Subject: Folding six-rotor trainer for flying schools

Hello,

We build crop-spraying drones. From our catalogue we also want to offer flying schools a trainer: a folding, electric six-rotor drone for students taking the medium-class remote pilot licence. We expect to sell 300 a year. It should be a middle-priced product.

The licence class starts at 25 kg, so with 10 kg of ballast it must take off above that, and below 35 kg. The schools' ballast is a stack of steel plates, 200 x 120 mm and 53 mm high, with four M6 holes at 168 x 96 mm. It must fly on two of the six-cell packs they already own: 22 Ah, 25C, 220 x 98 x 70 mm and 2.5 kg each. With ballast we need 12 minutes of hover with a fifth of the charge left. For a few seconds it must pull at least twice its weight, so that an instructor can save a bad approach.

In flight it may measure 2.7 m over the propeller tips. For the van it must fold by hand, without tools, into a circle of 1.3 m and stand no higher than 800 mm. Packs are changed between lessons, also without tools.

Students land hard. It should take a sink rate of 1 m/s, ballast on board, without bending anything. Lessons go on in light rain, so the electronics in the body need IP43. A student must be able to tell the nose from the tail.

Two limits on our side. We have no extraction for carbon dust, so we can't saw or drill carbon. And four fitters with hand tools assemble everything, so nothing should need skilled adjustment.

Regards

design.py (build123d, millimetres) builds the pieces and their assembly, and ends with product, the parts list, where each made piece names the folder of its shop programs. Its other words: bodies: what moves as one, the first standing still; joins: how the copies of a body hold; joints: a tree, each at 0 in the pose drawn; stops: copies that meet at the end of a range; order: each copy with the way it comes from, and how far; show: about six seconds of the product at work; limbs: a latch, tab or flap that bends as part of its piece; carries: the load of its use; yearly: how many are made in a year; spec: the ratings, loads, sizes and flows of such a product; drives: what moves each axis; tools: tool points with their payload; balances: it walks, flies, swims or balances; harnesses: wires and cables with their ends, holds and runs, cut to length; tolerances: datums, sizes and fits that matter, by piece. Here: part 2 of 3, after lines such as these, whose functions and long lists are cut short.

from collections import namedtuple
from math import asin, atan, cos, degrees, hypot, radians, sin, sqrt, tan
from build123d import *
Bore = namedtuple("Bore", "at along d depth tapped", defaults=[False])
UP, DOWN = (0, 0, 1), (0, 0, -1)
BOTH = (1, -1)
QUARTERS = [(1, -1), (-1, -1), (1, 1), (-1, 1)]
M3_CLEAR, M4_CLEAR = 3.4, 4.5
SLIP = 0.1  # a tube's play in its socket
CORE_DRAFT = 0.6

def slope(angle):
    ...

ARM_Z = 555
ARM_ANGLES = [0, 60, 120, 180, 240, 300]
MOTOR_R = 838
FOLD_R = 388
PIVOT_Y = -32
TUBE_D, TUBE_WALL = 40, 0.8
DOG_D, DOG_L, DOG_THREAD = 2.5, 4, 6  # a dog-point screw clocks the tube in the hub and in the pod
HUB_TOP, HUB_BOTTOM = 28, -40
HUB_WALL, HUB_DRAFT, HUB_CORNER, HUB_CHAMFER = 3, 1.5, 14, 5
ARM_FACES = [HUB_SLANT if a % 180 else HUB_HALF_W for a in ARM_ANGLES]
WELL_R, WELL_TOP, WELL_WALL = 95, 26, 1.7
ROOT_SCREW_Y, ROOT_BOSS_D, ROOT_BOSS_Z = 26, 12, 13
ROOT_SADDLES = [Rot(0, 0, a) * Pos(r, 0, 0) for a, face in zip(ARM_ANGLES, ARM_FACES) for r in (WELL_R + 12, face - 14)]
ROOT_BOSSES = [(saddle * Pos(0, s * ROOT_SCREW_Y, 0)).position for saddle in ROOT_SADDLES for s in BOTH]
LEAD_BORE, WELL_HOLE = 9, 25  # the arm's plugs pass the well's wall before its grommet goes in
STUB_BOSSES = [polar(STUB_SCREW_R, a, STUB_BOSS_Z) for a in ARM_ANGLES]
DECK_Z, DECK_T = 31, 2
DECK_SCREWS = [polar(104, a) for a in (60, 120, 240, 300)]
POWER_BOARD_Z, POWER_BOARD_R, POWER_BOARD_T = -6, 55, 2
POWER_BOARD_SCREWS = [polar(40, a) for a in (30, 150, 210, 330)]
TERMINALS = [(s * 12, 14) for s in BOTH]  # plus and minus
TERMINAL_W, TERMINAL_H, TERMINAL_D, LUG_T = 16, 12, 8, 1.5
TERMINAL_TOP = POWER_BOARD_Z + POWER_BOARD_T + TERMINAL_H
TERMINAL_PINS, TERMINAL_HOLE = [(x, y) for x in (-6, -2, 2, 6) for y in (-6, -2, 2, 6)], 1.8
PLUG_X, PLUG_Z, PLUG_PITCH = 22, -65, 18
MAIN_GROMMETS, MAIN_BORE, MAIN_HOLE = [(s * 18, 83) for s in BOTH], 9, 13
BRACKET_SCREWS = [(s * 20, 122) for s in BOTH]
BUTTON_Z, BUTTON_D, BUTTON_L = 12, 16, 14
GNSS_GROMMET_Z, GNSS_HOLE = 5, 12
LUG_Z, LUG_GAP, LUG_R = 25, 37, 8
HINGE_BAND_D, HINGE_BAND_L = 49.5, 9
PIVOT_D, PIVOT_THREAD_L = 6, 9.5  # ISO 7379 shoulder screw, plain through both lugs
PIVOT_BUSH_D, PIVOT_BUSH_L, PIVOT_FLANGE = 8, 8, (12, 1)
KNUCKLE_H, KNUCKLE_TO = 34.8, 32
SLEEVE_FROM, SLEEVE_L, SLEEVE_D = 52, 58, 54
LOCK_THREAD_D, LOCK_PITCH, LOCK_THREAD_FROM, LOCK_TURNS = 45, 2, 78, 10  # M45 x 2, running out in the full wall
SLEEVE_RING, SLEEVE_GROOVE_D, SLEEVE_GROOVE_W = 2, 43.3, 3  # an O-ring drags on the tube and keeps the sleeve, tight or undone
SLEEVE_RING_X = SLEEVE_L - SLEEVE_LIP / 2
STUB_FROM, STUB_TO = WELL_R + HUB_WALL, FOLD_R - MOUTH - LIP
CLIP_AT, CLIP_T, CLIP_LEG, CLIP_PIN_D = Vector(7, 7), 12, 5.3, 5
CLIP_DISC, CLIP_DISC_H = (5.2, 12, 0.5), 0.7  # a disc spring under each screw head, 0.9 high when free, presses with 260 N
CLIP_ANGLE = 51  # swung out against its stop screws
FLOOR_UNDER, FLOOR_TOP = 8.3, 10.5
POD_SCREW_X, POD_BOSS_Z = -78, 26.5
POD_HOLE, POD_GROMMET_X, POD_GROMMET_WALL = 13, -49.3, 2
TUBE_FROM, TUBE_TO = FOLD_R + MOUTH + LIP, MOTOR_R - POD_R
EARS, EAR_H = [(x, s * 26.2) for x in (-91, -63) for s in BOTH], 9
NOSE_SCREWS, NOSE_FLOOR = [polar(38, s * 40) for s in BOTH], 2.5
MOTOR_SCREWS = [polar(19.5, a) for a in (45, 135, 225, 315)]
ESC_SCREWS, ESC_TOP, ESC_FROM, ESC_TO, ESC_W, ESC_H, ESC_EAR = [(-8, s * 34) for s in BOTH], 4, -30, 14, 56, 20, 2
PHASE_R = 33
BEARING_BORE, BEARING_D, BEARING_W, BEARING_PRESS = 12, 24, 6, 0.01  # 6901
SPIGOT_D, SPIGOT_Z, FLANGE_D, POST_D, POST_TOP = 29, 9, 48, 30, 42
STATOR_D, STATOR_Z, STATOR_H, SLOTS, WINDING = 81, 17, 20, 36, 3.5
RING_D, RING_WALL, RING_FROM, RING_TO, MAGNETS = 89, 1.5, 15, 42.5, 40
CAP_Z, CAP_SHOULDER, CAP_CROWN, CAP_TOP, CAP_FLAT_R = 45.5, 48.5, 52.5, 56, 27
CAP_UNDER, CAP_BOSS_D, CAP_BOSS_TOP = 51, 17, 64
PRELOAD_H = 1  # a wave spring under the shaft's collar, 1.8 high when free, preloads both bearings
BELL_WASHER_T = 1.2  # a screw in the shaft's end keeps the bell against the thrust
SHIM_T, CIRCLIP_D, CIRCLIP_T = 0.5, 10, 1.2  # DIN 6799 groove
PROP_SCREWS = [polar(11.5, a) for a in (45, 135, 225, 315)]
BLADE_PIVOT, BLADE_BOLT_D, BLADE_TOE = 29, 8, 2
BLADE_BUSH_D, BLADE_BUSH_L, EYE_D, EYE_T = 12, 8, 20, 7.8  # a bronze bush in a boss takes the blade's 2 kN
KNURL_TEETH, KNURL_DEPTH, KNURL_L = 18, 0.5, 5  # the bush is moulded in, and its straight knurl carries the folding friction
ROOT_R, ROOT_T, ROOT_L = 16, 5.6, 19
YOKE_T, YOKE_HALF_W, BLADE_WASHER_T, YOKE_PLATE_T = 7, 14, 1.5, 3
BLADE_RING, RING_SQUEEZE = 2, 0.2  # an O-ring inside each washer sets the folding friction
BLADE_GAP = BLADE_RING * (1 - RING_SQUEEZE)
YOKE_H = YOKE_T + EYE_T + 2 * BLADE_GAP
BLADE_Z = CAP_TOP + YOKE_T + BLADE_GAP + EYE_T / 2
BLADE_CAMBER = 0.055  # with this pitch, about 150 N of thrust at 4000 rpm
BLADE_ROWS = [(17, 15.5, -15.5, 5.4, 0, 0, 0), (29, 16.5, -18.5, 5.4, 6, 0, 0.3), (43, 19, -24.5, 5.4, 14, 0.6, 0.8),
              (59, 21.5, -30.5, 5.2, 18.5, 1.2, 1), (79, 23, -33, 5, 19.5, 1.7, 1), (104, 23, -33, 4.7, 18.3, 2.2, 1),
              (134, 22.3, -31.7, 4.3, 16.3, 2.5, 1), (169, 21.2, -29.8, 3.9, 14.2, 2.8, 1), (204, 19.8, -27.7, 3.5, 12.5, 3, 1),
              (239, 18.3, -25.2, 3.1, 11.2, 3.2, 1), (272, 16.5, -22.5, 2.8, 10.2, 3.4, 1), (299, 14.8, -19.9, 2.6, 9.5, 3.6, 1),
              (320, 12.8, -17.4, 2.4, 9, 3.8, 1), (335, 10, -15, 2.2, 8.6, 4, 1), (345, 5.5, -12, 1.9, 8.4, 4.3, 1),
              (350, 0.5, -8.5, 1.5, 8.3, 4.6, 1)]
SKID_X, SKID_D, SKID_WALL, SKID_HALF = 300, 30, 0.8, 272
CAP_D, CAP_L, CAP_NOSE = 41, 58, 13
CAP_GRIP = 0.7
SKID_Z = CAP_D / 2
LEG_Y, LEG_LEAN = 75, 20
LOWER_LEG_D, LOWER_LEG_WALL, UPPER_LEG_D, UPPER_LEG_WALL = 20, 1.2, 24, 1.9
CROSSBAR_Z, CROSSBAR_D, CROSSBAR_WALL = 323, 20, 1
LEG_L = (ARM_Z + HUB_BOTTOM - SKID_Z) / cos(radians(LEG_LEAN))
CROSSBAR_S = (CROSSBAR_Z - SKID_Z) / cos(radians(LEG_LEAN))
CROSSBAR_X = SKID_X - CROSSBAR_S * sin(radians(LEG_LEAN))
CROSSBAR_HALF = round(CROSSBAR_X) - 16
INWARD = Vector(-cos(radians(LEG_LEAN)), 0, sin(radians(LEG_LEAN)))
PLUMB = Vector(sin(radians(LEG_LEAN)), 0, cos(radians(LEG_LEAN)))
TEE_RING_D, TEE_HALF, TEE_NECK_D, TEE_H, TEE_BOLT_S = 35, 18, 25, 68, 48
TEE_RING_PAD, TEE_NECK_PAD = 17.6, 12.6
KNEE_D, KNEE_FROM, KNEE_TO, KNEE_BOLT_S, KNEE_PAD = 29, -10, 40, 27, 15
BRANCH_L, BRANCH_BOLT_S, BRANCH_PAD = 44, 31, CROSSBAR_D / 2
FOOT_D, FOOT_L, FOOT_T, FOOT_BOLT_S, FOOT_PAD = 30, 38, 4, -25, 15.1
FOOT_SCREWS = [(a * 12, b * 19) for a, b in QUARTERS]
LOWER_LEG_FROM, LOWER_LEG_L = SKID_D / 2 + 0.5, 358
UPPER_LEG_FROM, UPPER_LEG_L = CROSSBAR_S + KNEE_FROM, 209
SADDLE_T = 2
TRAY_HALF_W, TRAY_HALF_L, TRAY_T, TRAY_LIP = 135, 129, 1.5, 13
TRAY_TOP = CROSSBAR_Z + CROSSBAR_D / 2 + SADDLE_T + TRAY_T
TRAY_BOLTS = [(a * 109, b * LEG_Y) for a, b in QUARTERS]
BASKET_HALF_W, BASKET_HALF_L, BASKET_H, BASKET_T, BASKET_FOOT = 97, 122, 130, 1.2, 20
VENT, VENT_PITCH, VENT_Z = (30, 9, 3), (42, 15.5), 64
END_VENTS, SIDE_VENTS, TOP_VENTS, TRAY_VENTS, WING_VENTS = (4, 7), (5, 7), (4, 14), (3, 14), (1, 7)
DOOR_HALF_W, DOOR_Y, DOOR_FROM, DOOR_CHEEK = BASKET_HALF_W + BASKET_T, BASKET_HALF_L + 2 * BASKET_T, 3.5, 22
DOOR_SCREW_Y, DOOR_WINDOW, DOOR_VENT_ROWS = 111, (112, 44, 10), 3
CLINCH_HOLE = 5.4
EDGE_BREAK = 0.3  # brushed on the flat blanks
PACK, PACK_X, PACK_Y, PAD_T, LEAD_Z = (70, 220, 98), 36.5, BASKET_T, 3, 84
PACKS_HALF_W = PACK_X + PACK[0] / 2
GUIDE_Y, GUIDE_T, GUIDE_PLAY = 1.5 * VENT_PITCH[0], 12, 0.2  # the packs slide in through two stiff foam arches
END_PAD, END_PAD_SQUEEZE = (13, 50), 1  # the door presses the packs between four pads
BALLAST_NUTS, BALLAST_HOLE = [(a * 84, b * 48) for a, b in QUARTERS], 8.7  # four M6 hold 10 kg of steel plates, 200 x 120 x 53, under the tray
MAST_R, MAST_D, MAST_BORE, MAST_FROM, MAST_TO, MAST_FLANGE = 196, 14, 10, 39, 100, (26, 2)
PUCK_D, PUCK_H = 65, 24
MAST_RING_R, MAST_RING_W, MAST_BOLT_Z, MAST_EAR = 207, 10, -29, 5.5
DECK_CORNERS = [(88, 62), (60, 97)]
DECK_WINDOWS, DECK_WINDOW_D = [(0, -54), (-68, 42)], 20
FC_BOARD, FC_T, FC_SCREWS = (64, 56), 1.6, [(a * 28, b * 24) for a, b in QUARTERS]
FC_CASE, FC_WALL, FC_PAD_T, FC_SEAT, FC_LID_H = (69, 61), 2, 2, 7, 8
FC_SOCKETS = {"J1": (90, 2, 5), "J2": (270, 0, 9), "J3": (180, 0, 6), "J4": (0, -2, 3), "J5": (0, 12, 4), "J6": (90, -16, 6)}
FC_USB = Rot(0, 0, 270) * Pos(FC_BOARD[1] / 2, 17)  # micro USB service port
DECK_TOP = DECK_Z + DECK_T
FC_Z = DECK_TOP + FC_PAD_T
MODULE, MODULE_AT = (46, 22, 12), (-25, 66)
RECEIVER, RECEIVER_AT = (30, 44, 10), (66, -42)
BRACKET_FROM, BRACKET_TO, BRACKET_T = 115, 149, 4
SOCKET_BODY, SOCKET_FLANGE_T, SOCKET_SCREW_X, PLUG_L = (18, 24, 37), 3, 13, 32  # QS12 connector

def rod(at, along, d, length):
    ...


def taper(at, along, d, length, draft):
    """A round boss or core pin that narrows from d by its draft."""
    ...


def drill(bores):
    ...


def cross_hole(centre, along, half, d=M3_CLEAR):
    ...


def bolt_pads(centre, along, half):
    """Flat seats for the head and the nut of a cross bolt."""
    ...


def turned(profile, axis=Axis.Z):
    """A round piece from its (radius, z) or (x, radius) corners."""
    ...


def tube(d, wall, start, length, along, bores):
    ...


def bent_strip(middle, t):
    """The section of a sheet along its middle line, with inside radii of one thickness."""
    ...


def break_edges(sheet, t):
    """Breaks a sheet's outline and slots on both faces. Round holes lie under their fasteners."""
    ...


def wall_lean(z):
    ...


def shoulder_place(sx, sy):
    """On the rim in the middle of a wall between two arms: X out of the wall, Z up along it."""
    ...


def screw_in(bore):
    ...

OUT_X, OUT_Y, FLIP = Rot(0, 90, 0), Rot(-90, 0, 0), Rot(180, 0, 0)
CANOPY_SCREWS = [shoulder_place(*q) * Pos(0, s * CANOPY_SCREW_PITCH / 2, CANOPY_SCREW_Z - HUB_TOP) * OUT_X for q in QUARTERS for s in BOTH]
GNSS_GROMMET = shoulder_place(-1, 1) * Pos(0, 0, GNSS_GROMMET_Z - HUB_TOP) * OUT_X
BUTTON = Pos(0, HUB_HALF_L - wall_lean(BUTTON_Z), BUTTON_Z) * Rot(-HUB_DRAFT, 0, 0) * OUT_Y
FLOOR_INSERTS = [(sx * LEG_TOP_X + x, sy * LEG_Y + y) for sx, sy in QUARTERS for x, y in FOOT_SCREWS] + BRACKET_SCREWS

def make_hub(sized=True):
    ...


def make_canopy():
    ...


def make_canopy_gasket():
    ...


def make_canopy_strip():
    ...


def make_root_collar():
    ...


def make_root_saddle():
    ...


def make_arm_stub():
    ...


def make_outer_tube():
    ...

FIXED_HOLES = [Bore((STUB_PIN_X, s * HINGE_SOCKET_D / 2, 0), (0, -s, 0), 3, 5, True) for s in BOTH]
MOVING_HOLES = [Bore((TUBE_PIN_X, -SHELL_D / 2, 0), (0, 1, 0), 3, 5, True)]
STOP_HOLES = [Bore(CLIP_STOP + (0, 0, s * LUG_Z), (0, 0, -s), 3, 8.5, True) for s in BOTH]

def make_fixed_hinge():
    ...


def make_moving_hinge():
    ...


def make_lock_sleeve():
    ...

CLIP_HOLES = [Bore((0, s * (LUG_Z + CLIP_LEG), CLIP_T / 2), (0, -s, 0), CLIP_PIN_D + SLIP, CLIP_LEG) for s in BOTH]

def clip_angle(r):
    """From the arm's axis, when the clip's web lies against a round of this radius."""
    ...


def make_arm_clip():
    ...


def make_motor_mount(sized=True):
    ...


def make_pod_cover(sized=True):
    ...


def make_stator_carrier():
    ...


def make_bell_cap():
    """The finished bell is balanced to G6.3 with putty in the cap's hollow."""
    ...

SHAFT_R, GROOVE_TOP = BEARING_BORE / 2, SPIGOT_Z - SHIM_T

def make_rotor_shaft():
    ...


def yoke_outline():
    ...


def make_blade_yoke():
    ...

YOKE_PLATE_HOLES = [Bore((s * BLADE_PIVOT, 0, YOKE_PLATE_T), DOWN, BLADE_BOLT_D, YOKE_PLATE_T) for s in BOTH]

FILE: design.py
def make_yoke_plate(sized=True):
    with BuildPart() as plate:
        extrude(yoke_outline(), YOKE_PLATE_T)
        drill([Bore((0, 0, 0), UP, 10, YOKE_PLATE_T), *[Bore(p, UP, M3_CLEAR, YOKE_PLATE_T) for p in PROP_SCREWS]])
        if sized:
            drill(YOKE_PLATE_HOLES)
    return plate.part


def blade_section(x, lead, trail, thick, pitch, rise, foil):
    """An oval at the root; further out an aerofoil, fuller at the nose and cambered."""
    points = []
    for angle in range(-90, 270, 15):
        c, s = cos(radians(angle)), sin(radians(angle))
        y = (lead + trail) / 2 + (lead - trail) / 2 * c
        z = thick / 2 * s * (1 + 0.3 * foil * c) + foil * BLADE_CAMBER * (lead - trail) * s * s
        points.append(Vector(x, y, rise + z + y * slope(pitch)))
    return Face(Wire([Edge.make_spline(points, periodic=True, parameters=list(range(len(points) + 1)))]))


def make_blade_bush():
    with BuildPart() as bush:
        Cylinder(BLADE_BUSH_D / 2, BLADE_BUSH_L)
        with BuildSketch():
            with PolarLocations(BLADE_BUSH_D / 2, KNURL_TEETH, 180 / KNURL_TEETH):
                RegularPolygon(KNURL_DEPTH, 4)
        extrude(amount=KNURL_L / 2, both=True, mode=Mode.SUBTRACT)
        drill([cross_hole((0, 0, 0), UP, BLADE_BUSH_L, BLADE_BOLT_D + 0.04)])
    return bush.part


def make_blade_ccw():
    """Blades are weighed and paired within 10 g mm of static moment."""
    with BuildPart() as blade:
        with BuildSketch() as root:
            Circle(ROOT_R)
            Rectangle(2 * ROOT_R - 0.6, 2 * ROOT_R + 2, mode=Mode.INTERSECT)  # a flat for the gate
            Rectangle(ROOT_L, 2 * ROOT_R, align=(Align.MIN, Align.CENTER))
        extrude(amount=ROOT_T / 2, both=True)
        loft([blade_section(*row) for row in BLADE_ROWS])
        Cylinder(EYE_D / 2, EYE_T)
        drill([cross_hole((0, 0, 0), UP, EYE_T, (BLADE_BOLT_D + BLADE_BUSH_D) / 2)])
        add(make_blade_bush(), mode=Mode.SUBTRACT)
    return blade.part


def make_blade_cw():
    with BuildPart() as blade:
        add(make_blade_ccw())
        mirror(about=Plane.XZ, mode=Mode.REPLACE)
    return blade.part


# ---- Landing gear (Z along the leg, Y along the skid)

ALONG_X, ALONG_Y = (1, 0, 0), (0, 1, 0)
TEE_SEATS = [cross_hole((0, 0, 0), ALONG_Y, TEE_HALF, SKID_D + SLIP), Bore((0, 0, TEE_H), DOWN, LOWER_LEG_D + SLIP, TEE_H - 8)]
TEE_HOLES = [cross_hole((0, 0, 0), ALONG_X, TEE_RING_PAD), cross_hole((0, 0, TEE_BOLT_S), ALONG_X, TEE_NECK_PAD)]
KNEE_SEATS = [Bore((0, 0, KNEE_TO), DOWN, UPPER_LEG_D + SLIP, KNEE_TO - KNEE_FROM)]
KNEE_HOLES = [cross_hole((0, 0, KNEE_BOLT_S), ALONG_Y, KNEE_PAD)]
FOOT_FACE = Plane(origin=(0, 0, 0), x_dir=-INWARD, z_dir=PLUMB)
FOOT_SEATS = [Bore((0, 0, -FOOT_L), UP, UPPER_LEG_D + SLIP, FOOT_L + 6)]
FOOT_HOLES = [cross_hole((0, 0, FOOT_BOLT_S), ALONG_Y, FOOT_PAD + 0.1), *[Bore(FOOT_FACE.from_local_coords(p), -PLUMB, M3_CLEAR, FOOT_T) for p in FOOT_SCREWS]]


def make_skid_tee(sized=True):
    with BuildPart() as tee:
        Cylinder(TEE_RING_D / 2, 2 * TEE_HALF, rotation=(90, 0, -90))
        chamfer(tee.edges().filter_by(GeomType.CIRCLE), 1)
        add(rod((0, 0, 0), UP, TEE_NECK_D, TEE_H))
        chamfer(tee.edges().sort_by(Axis.Z)[-1], 1)
        bolt_pads((0, 0, 0), ALONG_X, TEE_RING_PAD)
        bolt_pads((0, 0, TEE_BOLT_S), ALONG_X, TEE_NECK_PAD)
        if sized:
            drill(TEE_SEATS)
            drill(TEE_HOLES)
    return tee.part


def make_leg_clamp(sized=True):
    with BuildPart() as clamp:
        # A ribbed spigot for the crossbar's bore
        for side in BOTH:
            with BuildSketch(Plane(origin=(0, 0, 0), x_dir=INWARD, z_dir=(0, side, 0))):
                Rectangle(BRANCH_L - 1, 2.6, align=(Align.MIN, Align.CENTER))
                with Locations((21, 0), (BRANCH_L - 1.5, 0)):
                    Rectangle(2.6, CROSSBAR_D)
                with Locations((BRANCH_BOLT_S, 0)):
                    Circle(3.5)
            extrude(amount=CROSSBAR_D / 2, taper=1.5)
        with BuildSketch(Plane(origin=(0, 0, 0), x_dir=INWARD, z_dir=ALONG_Y)):
            Rectangle(BRANCH_L - 1, CROSSBAR_D, align=(Align.MIN, Align.CENTER))
        extrude(amount=1.7, both=True)
        add(rod((0, 0, 0), INWARD, CROSSBAR_D - 2 * CROSSBAR_WALL - 2 * SLIP, BRANCH_L + 1), mode=Mode.INTERSECT)
        add(turned([(0, KNEE_FROM), (KNEE_D / 2 - 1, KNEE_FROM), (KNEE_D / 2, KNEE_FROM + 1), (KNEE_D / 2, KNEE_TO - 1), (KNEE_D / 2 - 1, KNEE_TO), (0, KNEE_TO)]))
        bolt_pads((0, 0, KNEE_BOLT_S), ALONG_Y, KNEE_PAD)
        add([taper(INWARD * BRANCH_BOLT_S, (0, s, 0), M3_CLEAR, BRANCH_PAD, -1) for s in BOTH], mode=Mode.SUBTRACT)
        if sized:
            drill(KNEE_SEATS)
            drill(KNEE_HOLES)
    return clamp.part


def make_leg_socket(sized=True):
    above = Plane(origin=(0, 0, 10), x_dir=(1, 0, 0), z_dir=DOWN)
    with BuildPart() as socket:
        with BuildSketch(above):
            RectangleRounded(37, 51, 7)
        extrude(amount=25, taper=1)
        split(bisect_by=FOOT_FACE.offset(-FOOT_T))
        with BuildSketch(above):
            Circle(FOOT_D / 2)
            Rectangle(8, 2 * (FOOT_PAD + (10 - FOOT_BOLT_S) * slope(CORE_DRAFT)))
        extrude(amount=FOOT_L + 10, taper=CORE_DRAFT)
        split(bisect_by=FOOT_FACE, keep=Keep.BOTTOM)
        if sized:
            drill(FOOT_SEATS)
            drill(FOOT_HOLES)
    return socket.part


LOWER_LEG_HOLES = [cross_hole((0, 0, TEE_BOLT_S - LOWER_LEG_FROM), ALONG_X, LOWER_LEG_D / 2),
                   cross_hole((0, 0, CROSSBAR_S + KNEE_BOLT_S - LOWER_LEG_FROM), ALONG_Y, LOWER_LEG_D / 2)]
UPPER_LEG_HOLES = [cross_hole((0, 0, s - UPPER_LEG_FROM), ALONG_Y, UPPER_LEG_D / 2) for s in (CROSSBAR_S + KNEE_BOLT_S, LEG_L + FOOT_BOLT_S)]
SKID_HOLES = [cross_hole((0, s * LEG_Y, 0), ALONG_X, SKID_D / 2) for s in BOTH]
CROSSBAR_HOLES = [*[cross_hole((s * (CROSSBAR_X - BRANCH_BOLT_S), 0, 0), ALONG_Y, CROSSBAR_D / 2) for s in BOTH],
                  *[cross_hole((x, 0, 0), DOWN, CROSSBAR_D / 2, M4_CLEAR) for x, y in TRAY_BOLTS[:2]]]


def make_lower_leg():
    return tube(LOWER_LEG_D, LOWER_LEG_WALL, 0, LOWER_LEG_L, UP, LOWER_LEG_HOLES)


def make_upper_leg():
    return tube(UPPER_LEG_D, UPPER_LEG_WALL, 0, UPPER_LEG_L, UP, UPPER_LEG_HOLES)


def make_skid():
    return tube(SKID_D, SKID_WALL, -SKID_HALF, 2 * SKID_HALF, ALONG_Y, SKID_HOLES)


def make_crossbar():
    with BuildPart() as bar:
        add(tube(CROSSBAR_D, CROSSBAR_WALL, -CROSSBAR_X, 2 * CROSSBAR_X, ALONG_X, CROSSBAR_HOLES))
        for s in BOTH:
            split(bisect_by=Plane(origin=(s * CROSSBAR_HALF, 0, 0), z_dir=(-s, 0, -slope(LEG_LEAN))))
    return bar.part


def make_skid_cap():
    """The skid's end lies at z = 0."""
    mouth, r = CAP_NOSE - CAP_L, (SKID_D - CAP_GRIP) / 2
    with BuildPart() as cap:
        add(rod((0, 0, mouth), UP, CAP_D, CAP_L))
        fillet(cap.edges().sort_by(Axis.Z)[-1], 15)
        fillet(cap.edges().sort_by(Axis.Z)[0], 1)
        add(turned([(0, mouth), (r + 0.6, mouth), (r, mouth + 1), (r, 0), (13, 0), (11.5, 4.5), (6, 8.5), (0, 8.5)]), mode=Mode.SUBTRACT)
    return cap.part


# ---- Tray and basket (z = 0 on the tray)

def vents(columns, rows):
    with BuildSketch() as field:
        with GridLocations(*VENT_PITCH, columns, rows):
            RectangleRounded(*VENT)
    return field.sketch


def cut_vents(t, fields):
    """Slots with both edges broken. Each field is its place in the sheet's middle plane, and its columns and rows."""
    with BuildPart() as slot:
        with BuildSketch(Plane.XY.offset(-t / 2 - EDGE_BREAK)):
            RectangleRounded(*VENT)
            offset(amount=2 * EDGE_BREAK)
        extrude(amount=2 * EDGE_BREAK, taper=45)
        extrude(slot.faces().sort_by(Axis.Z)[-1], t / 2 - EDGE_BREAK)
        mirror(about=Plane.XY)
    add([place * cell * slot.part for place, count in fields for cell in GridLocations(*VENT_PITCH, *count)], mode=Mode.SUBTRACT)


TRAY_FIELDS = [(0, TRAY_VENTS), *[(x, WING_VENTS) for x, _ in TRAY_BOLTS[:2]]]


def tray_holes():
    with BuildSketch() as holes:
        with Locations(TRAY_BOLTS):
            Circle(M4_CLEAR / 2)
        with Locations(BALLAST_NUTS):
            Circle(BALLAST_HOLE / 2)
    return holes.sketch


def make_tray():
    y, z = TRAY_HALF_L - TRAY_T / 2, -TRAY_T / 2
    with BuildPart() as tray:
        extrude(Plane.YZ * bent_strip([(-y, -TRAY_LIP), (-y, z), (y, z), (y, -TRAY_LIP)], TRAY_T), TRAY_HALF_W, both=True)
        break_edges(tray, TRAY_T)
        extrude(tray_holes(), -TRAY_T, mode=Mode.SUBTRACT)
        cut_vents(TRAY_T, [(Pos(x, 0, z), count) for x, count in TRAY_FIELDS])
    return tray.part


def make_basket():
    t = BASKET_T
    x, z, foot, front = BASKET_HALF_W - t / 2, BASKET_H - t / 2, BASKET_HALF_W + BASKET_FOOT, t / 2 - BASKET_HALF_L
    with BuildPart() as front_wall:
        with Locations((0, front, 0.5)):
            Box(2 * BASKET_HALF_W, t, BASKET_H - 3 * t - 0.5, align=(Align.CENTER, Align.CENTER, Align.MIN))
        break_edges(front_wall, t)
    with BuildPart() as basket:
        hat = bent_strip([(-foot, t / 2), (-x, t / 2), (-x, z), (x, z), (x, t / 2), (foot, t / 2)], t)
        extrude(Plane.XZ.offset(-BASKET_HALF_L) * hat, 2 * BASKET_HALF_L - 2 * t, dir=(0, -1, 0))
        break_edges(basket, t)
        extrude(Plane.YZ * bent_strip([(front + 10, z), (front, z), (front, z - 10)], t), BASKET_HALF_W - 2 * t, both=True)
        add(front_wall.part)
        drill([cross_hole((0, DOOR_SCREW_Y, VENT_Z), ALONG_X, foot, CLINCH_HOLE), *[Bore((*p, 0), UP, M4_CLEAR + 0.5, t) for p in TRAY_BOLTS]])
        cut_vents(t, [(Pos(0, 0, z), TOP_VENTS), (Pos(0, front, VENT_Z) * Plane.XZ.location, END_VENTS),
                      *[(Pos(s * x, 0, VENT_Z) * Plane.YZ.location, SIDE_VENTS) for s in BOTH]])
    return basket.part


def door_cutouts():
    with BuildSketch() as cutouts:
        add(Pos(0, VENT_Z - (END_VENTS[1] - DOOR_VENT_ROWS) / 2 * VENT_PITCH[1]) * vents(END_VENTS[0], DOOR_VENT_ROWS))
        with Locations((0, LEAD_Z)):
            RectangleRounded(*DOOR_WINDOW)
    return cutouts.sketch


def make_basket_door():
    x, y, cheek = DOOR_HALF_W - BASKET_T / 2, DOOR_Y - BASKET_T / 2, DOOR_Y - DOOR_CHEEK
    with BuildPart() as door:
        extrude(Plane.XY.offset(DOOR_FROM) * bent_strip([(-x, cheek), (-x, y), (x, y), (x, cheek)], BASKET_T), BASKET_H - DOOR_FROM, dir=UP)
        extrude(Plane.XZ.offset(-y) * door_cutouts(), BASKET_T, both=True, mode=Mode.SUBTRACT)
        drill([cross_hole((0, DOOR_SCREW_Y, VENT_Z), ALONG_X, DOOR_HALF_W, M4_CLEAR + 0.5)])
        break_edges(door, BASKET_T)
    return door.part


def make_battery_pad():
    with BuildPart() as pad:
        with BuildSketch():
            RectangleRounded(2 * PACKS_HALF_W, PACK[1], 5)
            with GridLocations(2 * PACK_X, 0, 2, 1):
                RectangleRounded(PACK[0] - 36, PACK[1] - 40, 5, mode=Mode.SUBTRACT)
        extrude(amount=PAD_T)
    return pad.part


def make_battery_guide():
    standing = (Align.CENTER, Align.MIN)
    with BuildPart() as guide:
        with BuildSketch() as arch:
            Rectangle(2 * (BASKET_HALF_W - BASKET_T), BASKET_H - BASKET_T, align=standing)
            Rectangle(2 * (PACKS_HALF_W + GUIDE_PLAY), PAD_T + PACK[2] + GUIDE_PLAY, align=standing, mode=Mode.SUBTRACT)
            fillet(arch.vertices().filter_by_position(Axis.Y, PAD_T, BASKET_H), 4)
        extrude(amount=GUIDE_T)
    return guide.part


def make_end_pad():
    with BuildPart() as pad:
        with BuildSketch():
            RectangleRounded(*END_PAD, 1)
        extrude(amount=GUIDE_T)
    return pad.part


def make_battery_spacer():
    with BuildPart() as spacer:
        with BuildSketch():
            RectangleRounded(PACK[2] - 12, PACK[1] - 10, 5)
        extrude(amount=PAD_T)
    return spacer.part


# ---- Avionics

def make_deck():
    half = DECK_CORNERS + [(-x, y) for x, y in reversed(DECK_CORNERS)]
    with BuildPart() as deck:
        with BuildSketch() as plan:
            Polygon(*half, *[(-x, -y) for x, y in half], align=None)
            fillet(plan.vertices(), 8)
            with Locations(DECK_SCREWS):
                Circle(M3_CLEAR / 2, mode=Mode.SUBTRACT)
            with Locations(DECK_WINDOWS):
                Circle(DECK_WINDOW_D / 2, mode=Mode.SUBTRACT)
        extrude(amount=DECK_T)
    return deck.part


def make_distribution_board():
    with BuildPart() as board:
        with BuildSketch():
            RegularPolygon(POWER_BOARD_R, 6, major_radius=False, rotation=30)
            with Locations(POWER_BOARD_SCREWS):
                Circle(1.6, mode=Mode.SUBTRACT)
            with Locations(TERMINALS), Locations(TERMINAL_PINS):
                Circle(TERMINAL_HOLE / 2, mode=Mode.SUBTRACT)
        extrude(amount=POWER_BOARD_T)
    return board.part


def make_flight_controller():
    with BuildPart() as board:
        with BuildSketch():
            Rectangle(*FC_BOARD)
            with Locations(FC_SCREWS):
                Circle(1.25, mode=Mode.SUBTRACT)
        extrude(amount=FC_T)
    return board.part


def make_controller_pad():
    with BuildPart() as pad:
        with BuildSketch():
            RectangleRounded(*FC_BOARD, 4)
        extrude(amount=FC_PAD_T)
    return pad.part


def case_half(height, room_from, room_h):
    with BuildPart() as half:
        with BuildSketch():
            RectangleRounded(*FC_CASE, 3)
        extrude(amount=height)
        with BuildSketch(Plane.XY.offset(room_from)):
            RectangleRounded(FC_CASE[0] - 2 * FC_WALL, FC_CASE[1] - 2 * FC_WALL, 1)
        extrude(amount=room_h, mode=Mode.SUBTRACT)
    return half.part


def make_controller_case():
    with BuildPart() as case:
        add(case_half(FC_SEAT + FC_T, FC_WALL, FC_SEAT))
        add([rod((*p, 0), UP, 6, FC_SEAT) for p in FC_SCREWS])
        with Locations(FC_USB * Pos(0, 0, FC_SEAT + FC_T)):
            Box(8, 12, 6, mode=Mode.SUBTRACT)
        drill([Bore((*p, FC_SEAT), DOWN, 1.7, FC_SEAT) for p in FC_SCREWS])
    return case.part


def fc_socket_place(ref):
    """On the board's edge, X out of the socket."""
    angle, along, pins = FC_SOCKETS[ref]
    return Rot(0, 0, angle) * Pos(FC_BOARD[angle % 180 // 90] / 2, along)


def make_controller_lid():
    with BuildPart() as lid:
        add(case_half(FC_LID_H, 0, FC_LID_H - FC_WALL))
        chamfer(lid.edges().group_by(Axis.Z)[-1], 0.8)
        add([rod((*p, 0), UP, 5.5, FC_LID_H - 1) for p in FC_SCREWS])
        for ref, (angle, along, pins) in FC_SOCKETS.items():
            with Locations(fc_socket_place(ref)):
                Box(8, 1.25 * pins + 5.5, 11, mode=Mode.SUBTRACT)
        with Locations(FC_USB):
            Box(8, 12, 11, mode=Mode.SUBTRACT)
        drill([Bore((*p, 0), UP, 2.5, FC_LID_H) for p in FC_SCREWS])
    return lid.part


def make_plug_bracket():
    """Hangs under the hub's tail, in the hub's coordinates."""
    w, _, h = SOCKET_BODY
    with BuildPart() as bracket:
        with BuildSketch(Plane.YZ) as section:
            Polygon((BRACKET_FROM, HUB_BOTTOM), (BRACKET_FROM, HUB_BOTTOM - BRACKET_T), (BRACKET_TO - 9, HUB_BOTTOM - BRACKET_T),
                    (BRACKET_TO - 9, PLUG_Z - h / 2 - 3.5), (BRACKET_TO, PLUG_Z - h / 2 - 3.5), (BRACKET_TO, HUB_BOTTOM), align=None)
            fillet(section.vertices().sort_by_distance((BRACKET_TO - 9, HUB_BOTTOM - BRACKET_T))[0], 5)
        extrude(amount=PLUG_X + SOCKET_SCREW_X + 5, both=True)
        with BuildSketch(Plane.XZ.offset(-BRACKET_TO)):
            with Locations([(s * PLUG_X, PLUG_Z) for s in BOTH]):
                RectangleRounded(w + 0.5, h + 0.5, 3)
                with GridLocations(2 * SOCKET_SCREW_X, 0, 2, 1):
                    Circle(1.15)
        extrude(amount=10, mode=Mode.SUBTRACT)
        drill([Bore((*p, HUB_BOTTOM), DOWN, M3_CLEAR, BRACKET_T) for p in BRACKET_SCREWS])
    return bracket.part


def make_mast_base():
    """A slit ring on the stub, with the mast's socket standing over the root collar. Origin: on the stub's axis under the mast."""
    x = MAST_RING_R - MAST_R
    with BuildPart() as base:
        with BuildSketch(Plane.YZ.offset(x)):
            Circle(TUBE_D / 2 + 4.5)
            with Locations((0, MAST_BOLT_Z + 3)):
                RectangleRounded(2 * MAST_EAR, 16, 1.5)
        extrude(amount=MAST_RING_W / 2, both=True)
        with BuildSketch(Plane.XZ):
            Polygon((0, 29), (x - MAST_RING_W / 2, 26), (x - MAST_RING_W / 2, 18), (x + MAST_RING_W / 2, 18), (x + MAST_RING_W / 2, 34), (8, 43), (0, 43), align=None)
        extrude(amount=8, both=True)
        add(turned([(0, 29), (11, 29), (11, 44), (9, 50), (0, 50)]))
        with Locations((x, 0, MAST_BOLT_Z)):
            Box(2 * MAST_RING_W, 2, 24, mode=Mode.SUBTRACT)
        # The lead leaves aft under the mast
        with Locations((0, -8, MAST_FROM - 6)):
            Box(7, 16, 12, mode=Mode.SUBTRACT)
        drill([cross_hole((x, 0, 0), ALONG_X, MAST_RING_W, TUBE_D), cross_hole((x, 0, MAST_BOLT_Z), ALONG_Y, MAST_EAR),
               Bore((0, 0, MAST_FROM), UP, MAST_D + 2 * SLIP, 12)])
        drill([Bore((0, 0, 26), UP, MAST_BORE, 14)])
    return base.part


MAST_OUTSIDE = [(MAST_D / 2 - 0.5, MAST_FROM), (MAST_D / 2, MAST_FROM + 0.5), (MAST_D / 2, MAST_TO - MAST_FLANGE[1] - 2), (MAST_D / 2 + 2, MAST_TO - MAST_FLANGE[1]),
                (MAST_FLANGE[0] / 2, MAST_TO - MAST_FLANGE[1]), (MAST_FLANGE[0] / 2, MAST_TO)]


def make_mast():
    return turned([(MAST_BORE / 2, MAST_FROM), *MAST_OUTSIDE, (MAST_BORE / 2, MAST_TO)])


# ---- Bought units

def make_stator():
    with BuildPart() as stator:
        with BuildSketch(Plane.XY.offset(STATOR_Z)):
            Circle(STATOR_D / 2)
            with PolarLocations(34, SLOTS, 180 / SLOTS):
                Rectangle(14, 1.4, mode=Mode.SUBTRACT)
            Circle(POST_D / 2, mode=Mode.SUBTRACT)
        extrude(amount=STATOR_H)
        with BuildSketch(Plane.XY.offset(STATOR_Z - WINDING)):
            with PolarLocations(PHASE_R, SLOTS):
                Polygon((-5, -2), (5, -2.9), (5, 2.9), (-5, 2), align=None)
        extrude(amount=STATOR_H + 2 * WINDING)
    return stator.part


def make_magnet_ring():
    with BuildPart() as ring:
        add(Pos(0, 0, RING_FROM) * make_washer(RING_D - 2 * RING_WALL, RING_D, RING_TO - RING_FROM))
        with BuildSketch(Plane.XY.offset(STATOR_Z)):
            with PolarLocations(STATOR_D / 2 + 1.7, MAGNETS):
                Rectangle(2.4, 5.2)
        extrude(amount=STATOR_H)
    return ring.part


def make_speed_controller():
    with BuildPart() as esc:
        with BuildSketch(Plane.XY.offset(ESC_TOP)):
            with Locations(((ESC_FROM + ESC_TO) / 2, 0)):
                RectangleRounded(ESC_TO - ESC_FROM, ESC_W, 4)
        extrude(amount=-ESC_H)
        with Locations(((ESC_FROM + ESC_TO) / 2, 0, ESC_TOP - ESC_H)):
            with GridLocations(0, 6, 1, 8):
                Box(60, 3.5, 8, mode=Mode.SUBTRACT)
        with BuildSketch(Plane.XY.offset(ESC_TOP)):
            SlotCenterPoint((ESC_SCREWS[0][0], 0), ESC_SCREWS[0], 9)
        extrude(amount=-ESC_EAR)
        drill([Bore((*p, ESC_TOP), DOWN, M3_CLEAR, ESC_EAR) for p in ESC_SCREWS])
    return esc.part


def make_gnss_puck():
    with BuildPart() as puck:
        with BuildSketch(Plane.XZ) as section:
            with BuildLine():
                Polyline((0, PUCK_H), (0, 0), (PUCK_D / 2 - 10, 0), (PUCK_D / 2, 5), (PUCK_D / 2, PUCK_H - 6))
                RadiusArc((PUCK_D / 2, PUCK_H - 6), (0, PUCK_H), -92)
            make_face()
            fillet(section.vertices().group_by(Axis.X)[-1], 8)
        revolve(axis=Axis.Z)
    return puck.part


def make_block(size, edge):
    """A battery pack or a cased module, standing on z = 0."""
    with BuildPart() as block:
        Box(*size, align=(Align.CENTER, Align.CENTER, Align.MIN))
        fillet(block.edges().filter_by(Axis.Y), edge)
    return block.part


def make_battery_socket():
    """Its flange bears at y = 0, its mouth faces +Y."""
    w, length, h = SOCKET_BODY
    with BuildPart() as socket:
        with BuildSketch(Plane.XZ):
            RectangleRounded(w, h, 3)
        extrude(amount=length)
        with BuildSketch(Plane.XZ):
            RectangleRounded(2 * SOCKET_SCREW_X + 7, h + 3, 3)
            with GridLocations(2 * SOCKET_SCREW_X, 0, 2, 1):
                Circle(1.6, mode=Mode.SUBTRACT)
        extrude(amount=-SOCKET_FLANGE_T)
        with BuildSketch(Plane.XZ.offset(-SOCKET_FLANGE_T)):
            RectangleRounded(w - 2.5, h - 2.5, 2)
        extrude(amount=12, mode=Mode.SUBTRACT)
    return socket.part


def make_battery_plug():
    w, _, h = SOCKET_BODY
    with BuildPart() as plug:
        with BuildSketch(Plane.XZ):
            RectangleRounded(w, h, 3)
        extrude(amount=-PLUG_L)
        with BuildSketch(Plane.XZ):
            RectangleRounded(w - 2.5, h - 2.5, 2)
        extrude(amount=11)
    return plug.part


def make_power_terminal():
    with BuildPart() as terminal:
        Box(TERMINAL_W, TERMINAL_W, TERMINAL_H, align=(Align.CENTER, Align.CENTER, Align.MIN))
        add([rod((*p, 0), DOWN, 1.5, POWER_BOARD_T + 1.5) for p in TERMINAL_PINS])
        drill([Bore((0, 0, TERMINAL_H), DOWN, TERMINAL_D, TERMINAL_H - 2)])
    return terminal.part


def make_arming_button():
    return turned([(0, -BUTTON_L), (BUTTON_D / 2, -BUTTON_L), (BUTTON_D / 2, 0), (11, 0), (11, 2), (8, 5), (4, 6.5), (0, 7)])

def make_button_nut():
    with BuildPart() as nut:
        with BuildSketch():
            RegularPolygon(9.5, 6, major_radius=False)
            Circle(BUTTON_D / 2, mode=Mode.SUBTRACT)
        extrude(amount=3)
    return nut.part


def make_grommet(bore, hole, wall=HUB_WALL):
    """For a wall under z = 0."""
    b, h, f = bore / 2, hole / 2, hole / 2 + 1.5
    return turned([(b, 2), (f - 1, 2), (f, 1), (f, 0), (h, 0), (h, -wall), (h + 0.7, -wall), (h - 0.2, -wall - 2), (b, -wall - 2)])


def make_pivot_bush():
    """Its flange bears at z = 0."""
    b, r, f, t = PIVOT_D / 2 + 0.01, PIVOT_BUSH_D / 2, PIVOT_FLANGE[0] / 2, PIVOT_FLANGE[1]
    return turned([(b, t), (f, t), (f, 0), (r, 0), (r, t + 0.5 - PIVOT_BUSH_L), (r - 0.3, t - PIVOT_BUSH_L), (b, t - PIVOT_BUSH_L)])


def make_tube_saddle():
    """Its flat face lies at z = 0."""
    with BuildPart() as saddle:
        add(Pos(0, 0, -SADDLE_T - 4) * make_washer(M4_CLEAR, 13, SADDLE_T + 4))
        drill([cross_hole((0, 0, -SADDLE_T - CROSSBAR_D / 2), ALONG_X, 10, CROSSBAR_D)])
    return saddle.part


# ---- Standard parts

CAP_HEADS = {3: (5.5, 2.5), 4: (7, 3)}
BUTTON_HEADS = {3: (5.7, 1.65, 2), 4: (7.6, 2.2, 2.5), 5: (9.5, 2.75, 3), 8: (14, 4.4, 5)}
LOCKNUTS = {3: (5.5, 2.4, 4), 4: (7, 3.2, 5), 5: (8, 4.7, 6.2)}


def socket_screw(profile, key):
    top = max(z for r, z in profile)
    with BuildPart() as screw:
        add(turned(profile))
        with BuildSketch(Plane.XY.offset(top)):
            RegularPolygon(key / 2, 6, major_radius=False)
        extrude(amount=-0.6 * top, mode=Mode.SUBTRACT)
    return screw.part


def shank(d, length):
    return [(0, -length), (0.38 * d, -length), (d / 2, 0.12 * d - length), (d / 2, 0)]


def make_cap_screw(d, length):
    head, key = CAP_HEADS[d]
    return socket_screw([*shank(d, length), (head / 2, 0), (head / 2, d), (0, d)], key)


def make_button_screw(d, length):
    head, height, key = BUTTON_HEADS[d]
    return socket_screw([*shank(d, length), (head / 2, 0), (head / 2, 0.25 * height), (0.38 * head, 0.7 * height), (0.22 * head, height), (0, height)], key)


def shoulder_screw(d, shoulder, thread_d, length, head, height):
    r, t, lead = d / 2 - 0.02, thread_d / 2, (d - thread_d) / 6
    return socket_screw([(0, -length), (t, -length), (t, -shoulder), (r - lead, -shoulder), (r, 2 * lead - shoulder), (r, 0),
                         (head / 2, 0), (head / 2, height - 0.8), (head / 2 - 0.8, height), (0, height)], d / 2)


def make_blade_bolt():
    return shoulder_screw(BLADE_BOLT_D, YOKE_H - YOKE_T + YOKE_PLATE_T, 6, 20, 13, 3)


def make_clip_screw():
    return shoulder_screw(CLIP_PIN_D, CLIP_LEG + CLIP_DISC_H, 4, 11, 9, 2)


def make_pivot_bolt():
    return shoulder_screw(PIVOT_D, 2 * LUG_Z, 5, 2 * LUG_Z + PIVOT_THREAD_L, 10, 4.5)


def make_locating_screw():
    tip, r = -DOG_THREAD - DOG_L, DOG_D / 2
    with BuildPart() as screw:
        add([make_button_screw(4, DOG_THREAD), turned([(0, tip), (r - 0.4, tip), (r, tip + 0.6), (r, -DOG_THREAD), (0, -DOG_THREAD)])])
    return screw.part


def make_saddle_screw():
    """Its captive washer bears at z = 0."""
    head, key = CAP_HEADS[4]
    return socket_screw([*shank(4, 24), (ROOT_BOSS_D / 2, 0), (ROOT_BOSS_D / 2, 1), (head / 2, 1), (head / 2, 5), (0, 5)], key)


def make_disc_spring():
    """As fitted, with its rim on z = 0."""
    bore, d, t = CLIP_DISC
    return turned([(d / 2 - 0.5, 0), (d / 2, 0), (d / 2, t), (bore / 2 + 0.5, CLIP_DISC_H), (bore / 2, CLIP_DISC_H), (bore / 2, CLIP_DISC_H - t)])


def make_clinch_nut(d, hole, body, height):
    return turned([(d / 2, -0.9), (hole / 2, -0.9), (hole / 2, 0), (body / 2, 0), (body / 2, height), (d / 2, height)])


def make_tapping_screw(d, length):
    head, height = 0.95 * d, 0.83 * d
    with BuildPart() as screw:
        add(turned([(0, -length), (0.1 * d, -length), (d / 2, 0.8 * d - length), (d / 2, 0), (head, 0), (head, 0.58 * height), (0.65 * head, height), (0, height)]))
        with BuildSketch(Plane.XY.offset(height)):
            Rectangle(d, 0.25 * d)
            Rectangle(0.25 * d, d)
        extrude(amount=-0.5 * height, mode=Mode.SUBTRACT)
    return screw.part


def make_thumb_screw():
    return turned([*shank(4, 6), (4, 0), (4, 6), (8, 6), (8, 9.5), (0, 9.5)])


def make_locknut(d):
    flats, body, height = LOCKNUTS[d]
    with BuildPart() as nut:
        with BuildSketch():
            RegularPolygon(flats / 2, 6, major_radius=False)
        extrude(amount=body)
        add(taper((0, 0, body), UP, 0.94 * flats, height - body, 15))
        drill([Bore((0, 0, 0), UP, d, height)])
    return nut.part


def make_washer(bore, d, t):
    return turned([(bore / 2, 0), (d / 2, 0), (d / 2, t), (bore / 2, t)])


def make_o_ring(bore, cord):
    with BuildPart() as ring:
        Torus((bore + cord) / 2, cord / 2)
    return ring.part


def make_insert(d, length):
    return make_washer(d, d + 1, -length)


def make_bearing_outer():
    return turned([(10.1, 0), (BEARING_D / 2, 0), (BEARING_D / 2, BEARING_W), (10.1, BEARING_W), (10.1, BEARING_W - 0.3), (7.95, BEARING_W - 0.3), (7.95, 0.3), (10.1, 0.3)])


def make_circlip():
    with BuildPart() as clip:
        with BuildSketch():
            Circle(10)
            Circle(CIRCLIP_D / 2, mode=Mode.SUBTRACT)
            Rectangle(12, 0.84 * CIRCLIP_D, align=(Align.MIN, Align.CENTER), mode=Mode.SUBTRACT)
        extrude(amount=CIRCLIP_T)
    return clip.part


# ---- Places

HUB = Pos(0, 0, ARM_Z)
ARMS = [HUB * Rot(0, 0, a) for a in ARM_ANGLES]
HINGES = [arm * Pos(FOLD_R, 0, 0) for arm in ARMS]
PIVOTS = [hinge * Pos(0, PIVOT_Y, 0) for hinge in HINGES]
CLIP_STOWED = 180 - clip_angle(HINGE_BAND_D / 2)
CLIPS = [hinge * Pos(CLIP_AT) * Rot(0, 0, CLIP_STOWED) * Rot(90, 0, 0) * Pos(0, 0, -CLIP_T / 2) for hinge in HINGES]
CLIP_EYES = [clip * screw_in(bore) for clip in CLIPS for bore in CLIP_HOLES]
PODS = [arm * Pos(MOTOR_R, 0, 0) for arm in ARMS]
YOKES = [pod * Pos(0, 0, CAP_TOP) * Rot(0, 0, 90) for pod in PODS]
ROOTS = [pod * Pos(0, s * BLADE_PIVOT, BLADE_Z) * Rot(0, 0, 180 + s * BLADE_TOE) for pod in PODS for s in BOTH]
BEARINGS = [pod * Pos(0, 0, z) for pod in PODS for z in (SPIGOT_Z, POST_TOP - BEARING_W)]
SKIDS = {s: Pos(s * SKID_X, 0, SKID_Z) * Rot(0, 0, 90 - 90 * s) * Rot(0, -LEG_LEAN, 0) for s in BOTH}
LEGS = [Pos(0, sy * LEG_Y, 0) * SKIDS[sx] for sx, sy in QUARTERS]
TRAY = Pos(0, 0, TRAY_TOP)
TRAY_NUTS = [Pos(x, y, CROSSBAR_Z - CROSSBAR_D / 2 - SADDLE_T) * FLIP for x, y in TRAY_BOLTS]
MAST = ARMS[3] * Pos(MAST_R, 0, 0)
SOCKETS = [HUB * Pos(s * PLUG_X, BRACKET_TO, PLUG_Z) for s in BOTH]
DOOR_SCREWS = [TRAY * Pos(0, DOOR_SCREW_Y, VENT_Z) * Rot(0, 90 * s, 0) for s in BOTH]
STUB_SCREWS = [HUB * Pos(p) for p in STUB_BOSSES]
WELL_GROMMETS = [arm * Pos(WELL_R - WELL_TOP * slope(CORE_DRAFT), 0, 0) * Rot(0, CORE_DRAFT - 90, 0) for arm in ARMS]
POD_GROMMETS = [pod * Pos(POD_GROMMET_X, 0, 0) * Rot(0, -90, 0) for pod in PODS]
END_PADS = [TRAY * Pos(a * VENT_PITCH[0] - GUIDE_T / 2, PACK_Y + b * ((PACK[1] + END_PAD[0]) / 2 - END_PAD_SQUEEZE), 33) * Plane.YZ.location for a, b in QUARTERS]
ENDWARD = [Rot(-90 * sx * sy, 0, 0) for sx, sy in QUARTERS]
# Cross bolts: the middle of each with Z toward the head, half the grip, length
CROSS_BOLTS = {
    "Socket bolt": ([leg * Pos(0, 0, LEG_L + FOOT_BOLT_S) * out for leg, out in zip(LEGS, ENDWARD)], FOOT_PAD, 35),
    "Leg bolt": ([leg * Pos(0, 0, CROSSBAR_S + KNEE_BOLT_S) * out for leg, out in zip(LEGS, ENDWARD)], KNEE_PAD, 35),
    "Crossbar bolt": ([leg * Pos(0, 0, CROSSBAR_S) * Pos(INWARD * BRANCH_BOLT_S) * out for leg, out in zip(LEGS, ENDWARD)], BRANCH_PAD, 25),
    "Tee bolt": ([leg * Pos(0, 0, TEE_BOLT_S) * OUT_X for leg in LEGS], TEE_NECK_PAD, 30),
    "Skid bolt": ([leg * OUT_X for leg in LEGS], TEE_RING_PAD, 40),
    "Mast bolt": ([MAST * Pos(MAST_RING_R - MAST_R, 0, MAST_BOLT_Z) * OUT_Y], MAST_EAR, 16),
}


def cross_bolts(name):
    places, half, length = CROSS_BOLTS[name]
    bolt = make_cap_screw(3, length)
    return [place * Pos(0, 0, half) * bolt for place in places]


def copies(piece, places):
    return [place * piece for place in places]


if __name__ == "__main__":
    outer_tube = make_outer_tube()
    assembly = Compound(children=[
        HUB * make_hub(),  # Hub-1
        *copies(make_insert(3, 5), [HUB * Pos(x, y, HUB_BOTTOM) * FLIP for x, y in FLOOR_INSERTS]),  # Floor insert
        *copies(make_insert(3, 5), [HUB * Pos(p.X, p.Y, DECK_Z) for p in DECK_SCREWS]),  # Deck insert
        *copies(make_insert(4, 6), STUB_SCREWS),  # Socket insert
        *copies(make_grommet(MAIN_BORE, MAIN_HOLE), [HUB * Pos(x, y, HUB_BOTTOM) * FLIP for x, y in MAIN_GROMMETS]),  # Main grommet
        HUB * GNSS_GROMMET * make_grommet(3.5, GNSS_HOLE),  # GNSS grommet-1
        HUB * BUTTON * make_arming_button(),  # Arming button-1
        HUB * BUTTON * Pos(0, 0, -HUB_WALL) * FLIP * make_button_nut(),  # Button nut-1
        HUB * Pos(0, 0, HUB_TOP) * make_canopy_gasket(),  # Canopy gasket-1
        HUB * make_canopy(),  # Canopy-1
        *copies(make_canopy_strip(), [HUB * shoulder_place(*q) for q in QUARTERS]),  # Canopy strip
        *copies(make_button_screw(3, 6), [HUB * place for place in CANOPY_SCREWS]),  # Canopy screw

        *copies(make_arm_stub(), [arm * Pos(STUB_FROM, 0, 0) for arm in ARMS]),  # Arm stub
        *copies(make_locating_screw(), STUB_SCREWS + [pod * Pos(POD_SCREW_X, 0, POD_BOSS_Z) for pod in PODS]),  # Locating screw
        *copies(make_root_saddle(), [HUB * place for place in ROOT_SADDLES]),  # Root saddle
        *copies(make_saddle_screw(), [HUB * Pos(p.X, p.Y, ROOT_BOSS_Z) for p in ROOT_BOSSES]),  # Saddle screw
        *copies(make_root_collar(), [arm * Pos(face - wall_lean(0), 0, 0) for arm, face in zip(ARMS, ARM_FACES)]),  # Root collar
        *copies(make_grommet(LEAD_BORE, WELL_HOLE), WELL_GROMMETS),  # Well grommet
        *copies(make_grommet(LEAD_BORE, POD_HOLE, POD_GROMMET_WALL), POD_GROMMETS),  # Pod grommet
        *copies(make_fixed_hinge(), HINGES),  # Fixed hinge
        *copies(make_moving_hinge(), HINGES),  # Moving hinge
        *copies(make_button_screw(3, 5), [hinge * screw_in(bore) for hinge in HINGES for bore in FIXED_HOLES + MOVING_HOLES]),  # Hinge screw
        *copies(make_pivot_bolt(), [pivot * Pos(0, 0, LUG_Z) for pivot in PIVOTS]),  # Pivot bolt
        *copies(make_locknut(5), [pivot * Pos(0, 0, -LUG_Z) * FLIP for pivot in PIVOTS]),  # Pivot nut
        *copies(make_pivot_bush(), [pivot * side * Pos(0, 0, KNUCKLE_H / 2) for pivot in PIVOTS for side in (Pos(), FLIP)]),  # Pivot bush
        *copies(make_lock_sleeve(), [hinge * Pos(SLEEVE_FROM, 0, 0) for hinge in HINGES]),  # Lock sleeve
        *copies(make_o_ring(TUBE_D - 0.5, SLEEVE_RING), [hinge * Pos(SLEEVE_FROM + SLEEVE_RING_X, 0, 0) * OUT_X for hinge in HINGES]),  # Sleeve friction ring
        *copies(make_arm_clip(), CLIPS),  # Arm clip
        *copies(make_clip_screw(), [eye * Pos(0, 0, CLIP_DISC_H) for eye in CLIP_EYES]),  # Clip screw
        *copies(make_disc_spring(), CLIP_EYES),  # Clip disc spring
        *copies(make_cap_screw(3, 5), [hinge * screw_in(bore) for hinge in HINGES for bore in STOP_HOLES]),  # Clip stop screw
        *copies(outer_tube, [arm * Pos(TUBE_FROM, 0, 0) for arm, a in zip(ARMS, ARM_ANGLES) if not a % 180]),  # Black arm tube
        *copies(outer_tube, [arm * Pos(TUBE_FROM, 0, 0) for arm, a in zip(ARMS, ARM_ANGLES) if a % 180]),  # Red arm tube

        *copies(make_motor_mount(), PODS),  # Motor mount
        *copies(make_pod_cover(), PODS),  # Pod cover
        *copies(make_cap_screw(3, 16), [pod * Pos(x, y, EAR_H) for pod in PODS for x, y in EARS]),  # Clamp screw
        *copies(make_cap_screw(3, 10), [pod * Pos(p.X, p.Y, -NOSE_FLOOR) * FLIP for pod in PODS for p in NOSE_SCREWS]),  # Cover screw
        *copies(make_speed_controller(), PODS),  # Speed controller
        *copies(make_cap_screw(3, 8), [pod * Pos(x, y, ESC_TOP - ESC_EAR) * FLIP for pod in PODS for x, y in ESC_SCREWS]),  # Controller screw
        *copies(make_stator_carrier(), PODS),  # Stator carrier
        *copies(make_cap_screw(4, 8), [pod * Pos(p.X, p.Y, FLOOR_UNDER) * FLIP for pod in PODS for p in MOTOR_SCREWS]),  # Motor screw
        *copies(make_stator(), PODS),  # Stator
        *copies(make_magnet_ring(), PODS),  # Magnet ring
        *copies(make_bearing_outer(), BEARINGS),  # Bearing outer ring
        *copies(make_washer(BEARING_BORE, 15.8, BEARING_W), BEARINGS),  # Bearing inner ring
        *copies(make_rotor_shaft(), PODS),  # Rotor shaft
        *copies(make_washer(BEARING_BORE + 0.3, 15.6, PRELOAD_H), [pod * Pos(0, 0, POST_TOP) for pod in PODS]),  # Bearing wave washer
        *copies(make_washer(BEARING_BORE + 0.1, 18, SHIM_T), [pod * Pos(0, 0, GROOVE_TOP) for pod in PODS]),  # Shaft shim
        *copies(make_circlip(), [pod * Pos(0, 0, GROOVE_TOP - CIRCLIP_T) for pod in PODS]),  # Circlip
        *copies(make_bell_cap(), PODS),  # Bell cap
        *copies(make_washer(5.3, 15, BELL_WASHER_T), [pod * Pos(0, 0, CAP_BOSS_TOP) for pod in PODS]),  # Bell washer
        *copies(make_button_screw(5, 8), [pod * Pos(0, 0, CAP_BOSS_TOP + BELL_WASHER_T) for pod in PODS]),  # Bell screw

        *copies(make_blade_yoke(), YOKES),  # Blade yoke
        *copies(make_yoke_plate(), [yoke * Pos(0, 0, YOKE_H) for yoke in YOKES]),  # Yoke plate
        *copies(make_button_screw(3, 25), [yoke * Pos(p.X, p.Y, YOKE_H + YOKE_PLATE_T) for yoke in YOKES for p in PROP_SCREWS]),  # Propeller screw
        *copies(make_blade_ccw(), [root for i, root in enumerate(ROOTS) if i % 4 < 2]),  # Blade CCW
        *copies(make_blade_cw(), [root for i, root in enumerate(ROOTS) if i % 4 >= 2]),  # Blade CW
        *copies(make_blade_bush(), ROOTS),  # Blade bush
        *copies(make_washer(13, EYE_D, BLADE_WASHER_T), [root * Pos(0, 0, z) for root in ROOTS for z in (-EYE_T / 2 - BLADE_GAP, EYE_T / 2 + BLADE_GAP - BLADE_WASHER_T)]),  # Blade washer
        *copies(make_o_ring(BLADE_BOLT_D, BLADE_RING), [root * Pos(0, 0, -s * (EYE_T + BLADE_GAP) / 2) for root in ROOTS for s in BOTH]),  # Blade friction ring
        *copies(make_blade_bolt(), [root * Pos(0, 0, EYE_T / 2 + BLADE_GAP + YOKE_PLATE_T) for root in ROOTS]),  # Blade bolt

        *copies(make_leg_socket(), [leg * Pos(0, 0, LEG_L) for leg in LEGS]),  # Leg socket
        *copies(make_cap_screw(3, 10), [HUB * Pos(x, y, HUB_BOTTOM - FOOT_T) * FLIP for x, y in FLOOR_INSERTS]),  # Floor screw
        *copies(make_upper_leg(), [leg * Pos(0, 0, UPPER_LEG_FROM) for leg in LEGS]),  # Upper leg
        *copies(make_lower_leg(), [leg * Pos(0, 0, LOWER_LEG_FROM) for leg in LEGS[:2]]),  # Front lower leg
        *copies(make_lower_leg(), [leg * Pos(0, 0, LOWER_LEG_FROM) for leg in LEGS[2:]]),  # Rear lower leg
        *copies(make_leg_clamp(), [leg * Pos(0, 0, CROSSBAR_S) for leg in LEGS]),  # Leg clamp
        *copies(make_crossbar(), [Pos(0, -s * LEG_Y, CROSSBAR_Z) for s in BOTH]),  # Crossbar
        *copies(make_skid_tee(), LEGS),  # Skid tee
        *copies(make_skid(), SKIDS.values()),  # Skid
        *copies(make_skid_cap(), [Pos(sx * SKID_X, sy * SKID_HALF, SKID_Z) * Rot(-90 * sy, 0, 0) for sx, sy in QUARTERS]),  # Skid cap
        *cross_bolts("Socket bolt"),  # Socket bolt
        *cross_bolts("Leg bolt"),  # Leg bolt
        *cross_bolts("Crossbar bolt"),  # Crossbar bolt
        *cross_bolts("Tee bolt"),  # Tee bolt
        *cross_bolts("Skid bolt"),  # Skid bolt
        *cross_bolts("Mast bolt"),  # Mast bolt
        *copies(make_locknut(3), [place * FLIP * Pos(0, 0, half) for places, half, _ in CROSS_BOLTS.values() for place in places]),  # Locknut

        *copies(make_tube_saddle(), [TRAY * Pos(x, y, -TRAY_T) for x, y in TRAY_BOLTS] + TRAY_NUTS),  # Tube saddle
        TRAY * make_tray(),  # Tray-1
        *copies(make_clinch_nut(6, BALLAST_HOLE, 11, 4), [TRAY * Pos(x, y, 0) for x, y in BALLAST_NUTS]),  # Ballast nut
        TRAY * make_basket(),  # Basket-1
        *copies(make_button_screw(4, 35), [TRAY * Pos(x, y, BASKET_T) for x, y in TRAY_BOLTS]),  # Tray bolt
        *copies(make_locknut(4), TRAY_NUTS),  # Tray nut
        TRAY * make_basket_door(),  # Basket door-1
        *copies(make_clinch_nut(4, CLINCH_HOLE, 7.9, 2), [p * Pos(0, 0, BASKET_HALF_W - BASKET_T) * FLIP for p in DOOR_SCREWS]),  # Clinch nut
        *copies(make_thumb_screw(), [p * Pos(0, 0, DOOR_HALF_W) for p in DOOR_SCREWS]),  # Thumb screw
        TRAY * Pos(0, PACK_Y, 0) * make_battery_pad(),  # Battery pad-1
        *copies(make_block(PACK, 5), [TRAY * Pos(s * PACK_X, PACK_Y, PAD_T) for s in BOTH]),  # Battery
        TRAY * Pos(-PAD_T / 2, PACK_Y, PAD_T + PACK[2] / 2) * OUT_X * make_battery_spacer(),  # Battery spacer-1
        *copies(make_battery_guide(), [TRAY * Pos(0, GUIDE_T / 2 - s * GUIDE_Y, 0) * Rot(90, 0, 0) for s in BOTH]),  # Battery guide
        *copies(make_end_pad(), END_PADS),  # End pad

        HUB * make_plug_bracket(),  # Plug bracket-1
        *copies(make_battery_socket(), SOCKETS),  # Battery socket
        *copies(make_tapping_screw(2.9, 9.5), [p * Pos(s * SOCKET_SCREW_X, SOCKET_FLANGE_T, 0) * OUT_Y for p in SOCKETS for s in BOTH]),  # Socket screw
        *copies(make_battery_plug(), [p * Pos(0, SOCKET_FLANGE_T, 0) for p in SOCKETS]),  # Battery plug
        HUB * Pos(0, 0, POWER_BOARD_Z) * make_distribution_board(),  # Distribution board-1
        *copies(make_tapping_screw(2.9, 9.5), [HUB * Pos(p.X, p.Y, POWER_BOARD_Z + POWER_BOARD_T) for p in POWER_BOARD_SCREWS]),  # Board screw
        *copies(make_power_terminal(), [HUB * Pos(x, y, POWER_BOARD_Z + POWER_BOARD_T) for x, y in TERMINALS]),  # Power terminal
        *copies(make_button_screw(TERMINAL_D, 10), [HUB * Pos(*p, TERMINAL_TOP + LUG_T) for p in TERMINALS]),  # Terminal screw
        HUB * Pos(0, 0, DECK_Z) * make_deck(),  # Deck-1
        *copies(make_button_screw(3, 8), [HUB * Pos(p.X, p.Y, DECK_TOP) for p in DECK_SCREWS]),  # Deck screw
        HUB * Pos(0, 0, DECK_TOP) * make_controller_pad(),  # Controller pad-1
        HUB * Pos(0, 0, FC_Z) * make_controller_case(),  # Controller case-1
        HUB * Pos(0, 0, FC_Z + FC_SEAT) * make_flight_controller(),  # Flight controller-1
        HUB * Pos(0, 0, FC_Z + FC_SEAT + FC_T) * make_controller_lid(),  # Controller lid-1
        *copies(make_tapping_screw(2.2, 16), [HUB * Pos(x, y, FC_Z + FC_SEAT + FC_T + FC_LID_H) for x, y in FC_SCREWS]),  # Case screw
        HUB * Pos(*MODULE_AT, DECK_TOP) * make_block(MODULE, 1.5),  # Power module-1
        HUB * Pos(*RECEIVER_AT, DECK_TOP) * make_block(RECEIVER, 1.5),  # Receiver-1
        MAST * make_mast_base(),  # Mast base-1
        MAST * make_mast(),  # Mast-1
        MAST * Pos(0, 0, MAST_TO) * make_gnss_puck(),  # GNSS puck-1
    ])


# ---- Bodies, joints and the order of assembly

SIX = range(1, 7)
UNLOCKED, CLIP_OUT, JAW_LIFT = 360 * LOCK_TURNS, CLIP_STOWED - CLIP_ANGLE, 7.5  # the tube itself bends the jaws aside
JAWS = {1: "upper jaw", -1: "lower jaw"}
BLADE_OPEN = 90 + BLADE_TOE


def some(name, k, each=1):
    """The copies of a piece that belong to arm or leg k."""
    return [f"{name}-{(k - 1) * each + i + 1}" for i in range(each)]


def arm_tube(k):
    return {1: "Black arm tube-1", 4: "Black arm tube-2"}.get(k, f"Red arm tube-{k - 1 - (k > 4)}")


def blades(k):
    return some("Blade CCW" if k % 2 else "Blade CW", (k + 1) // 2, 2)
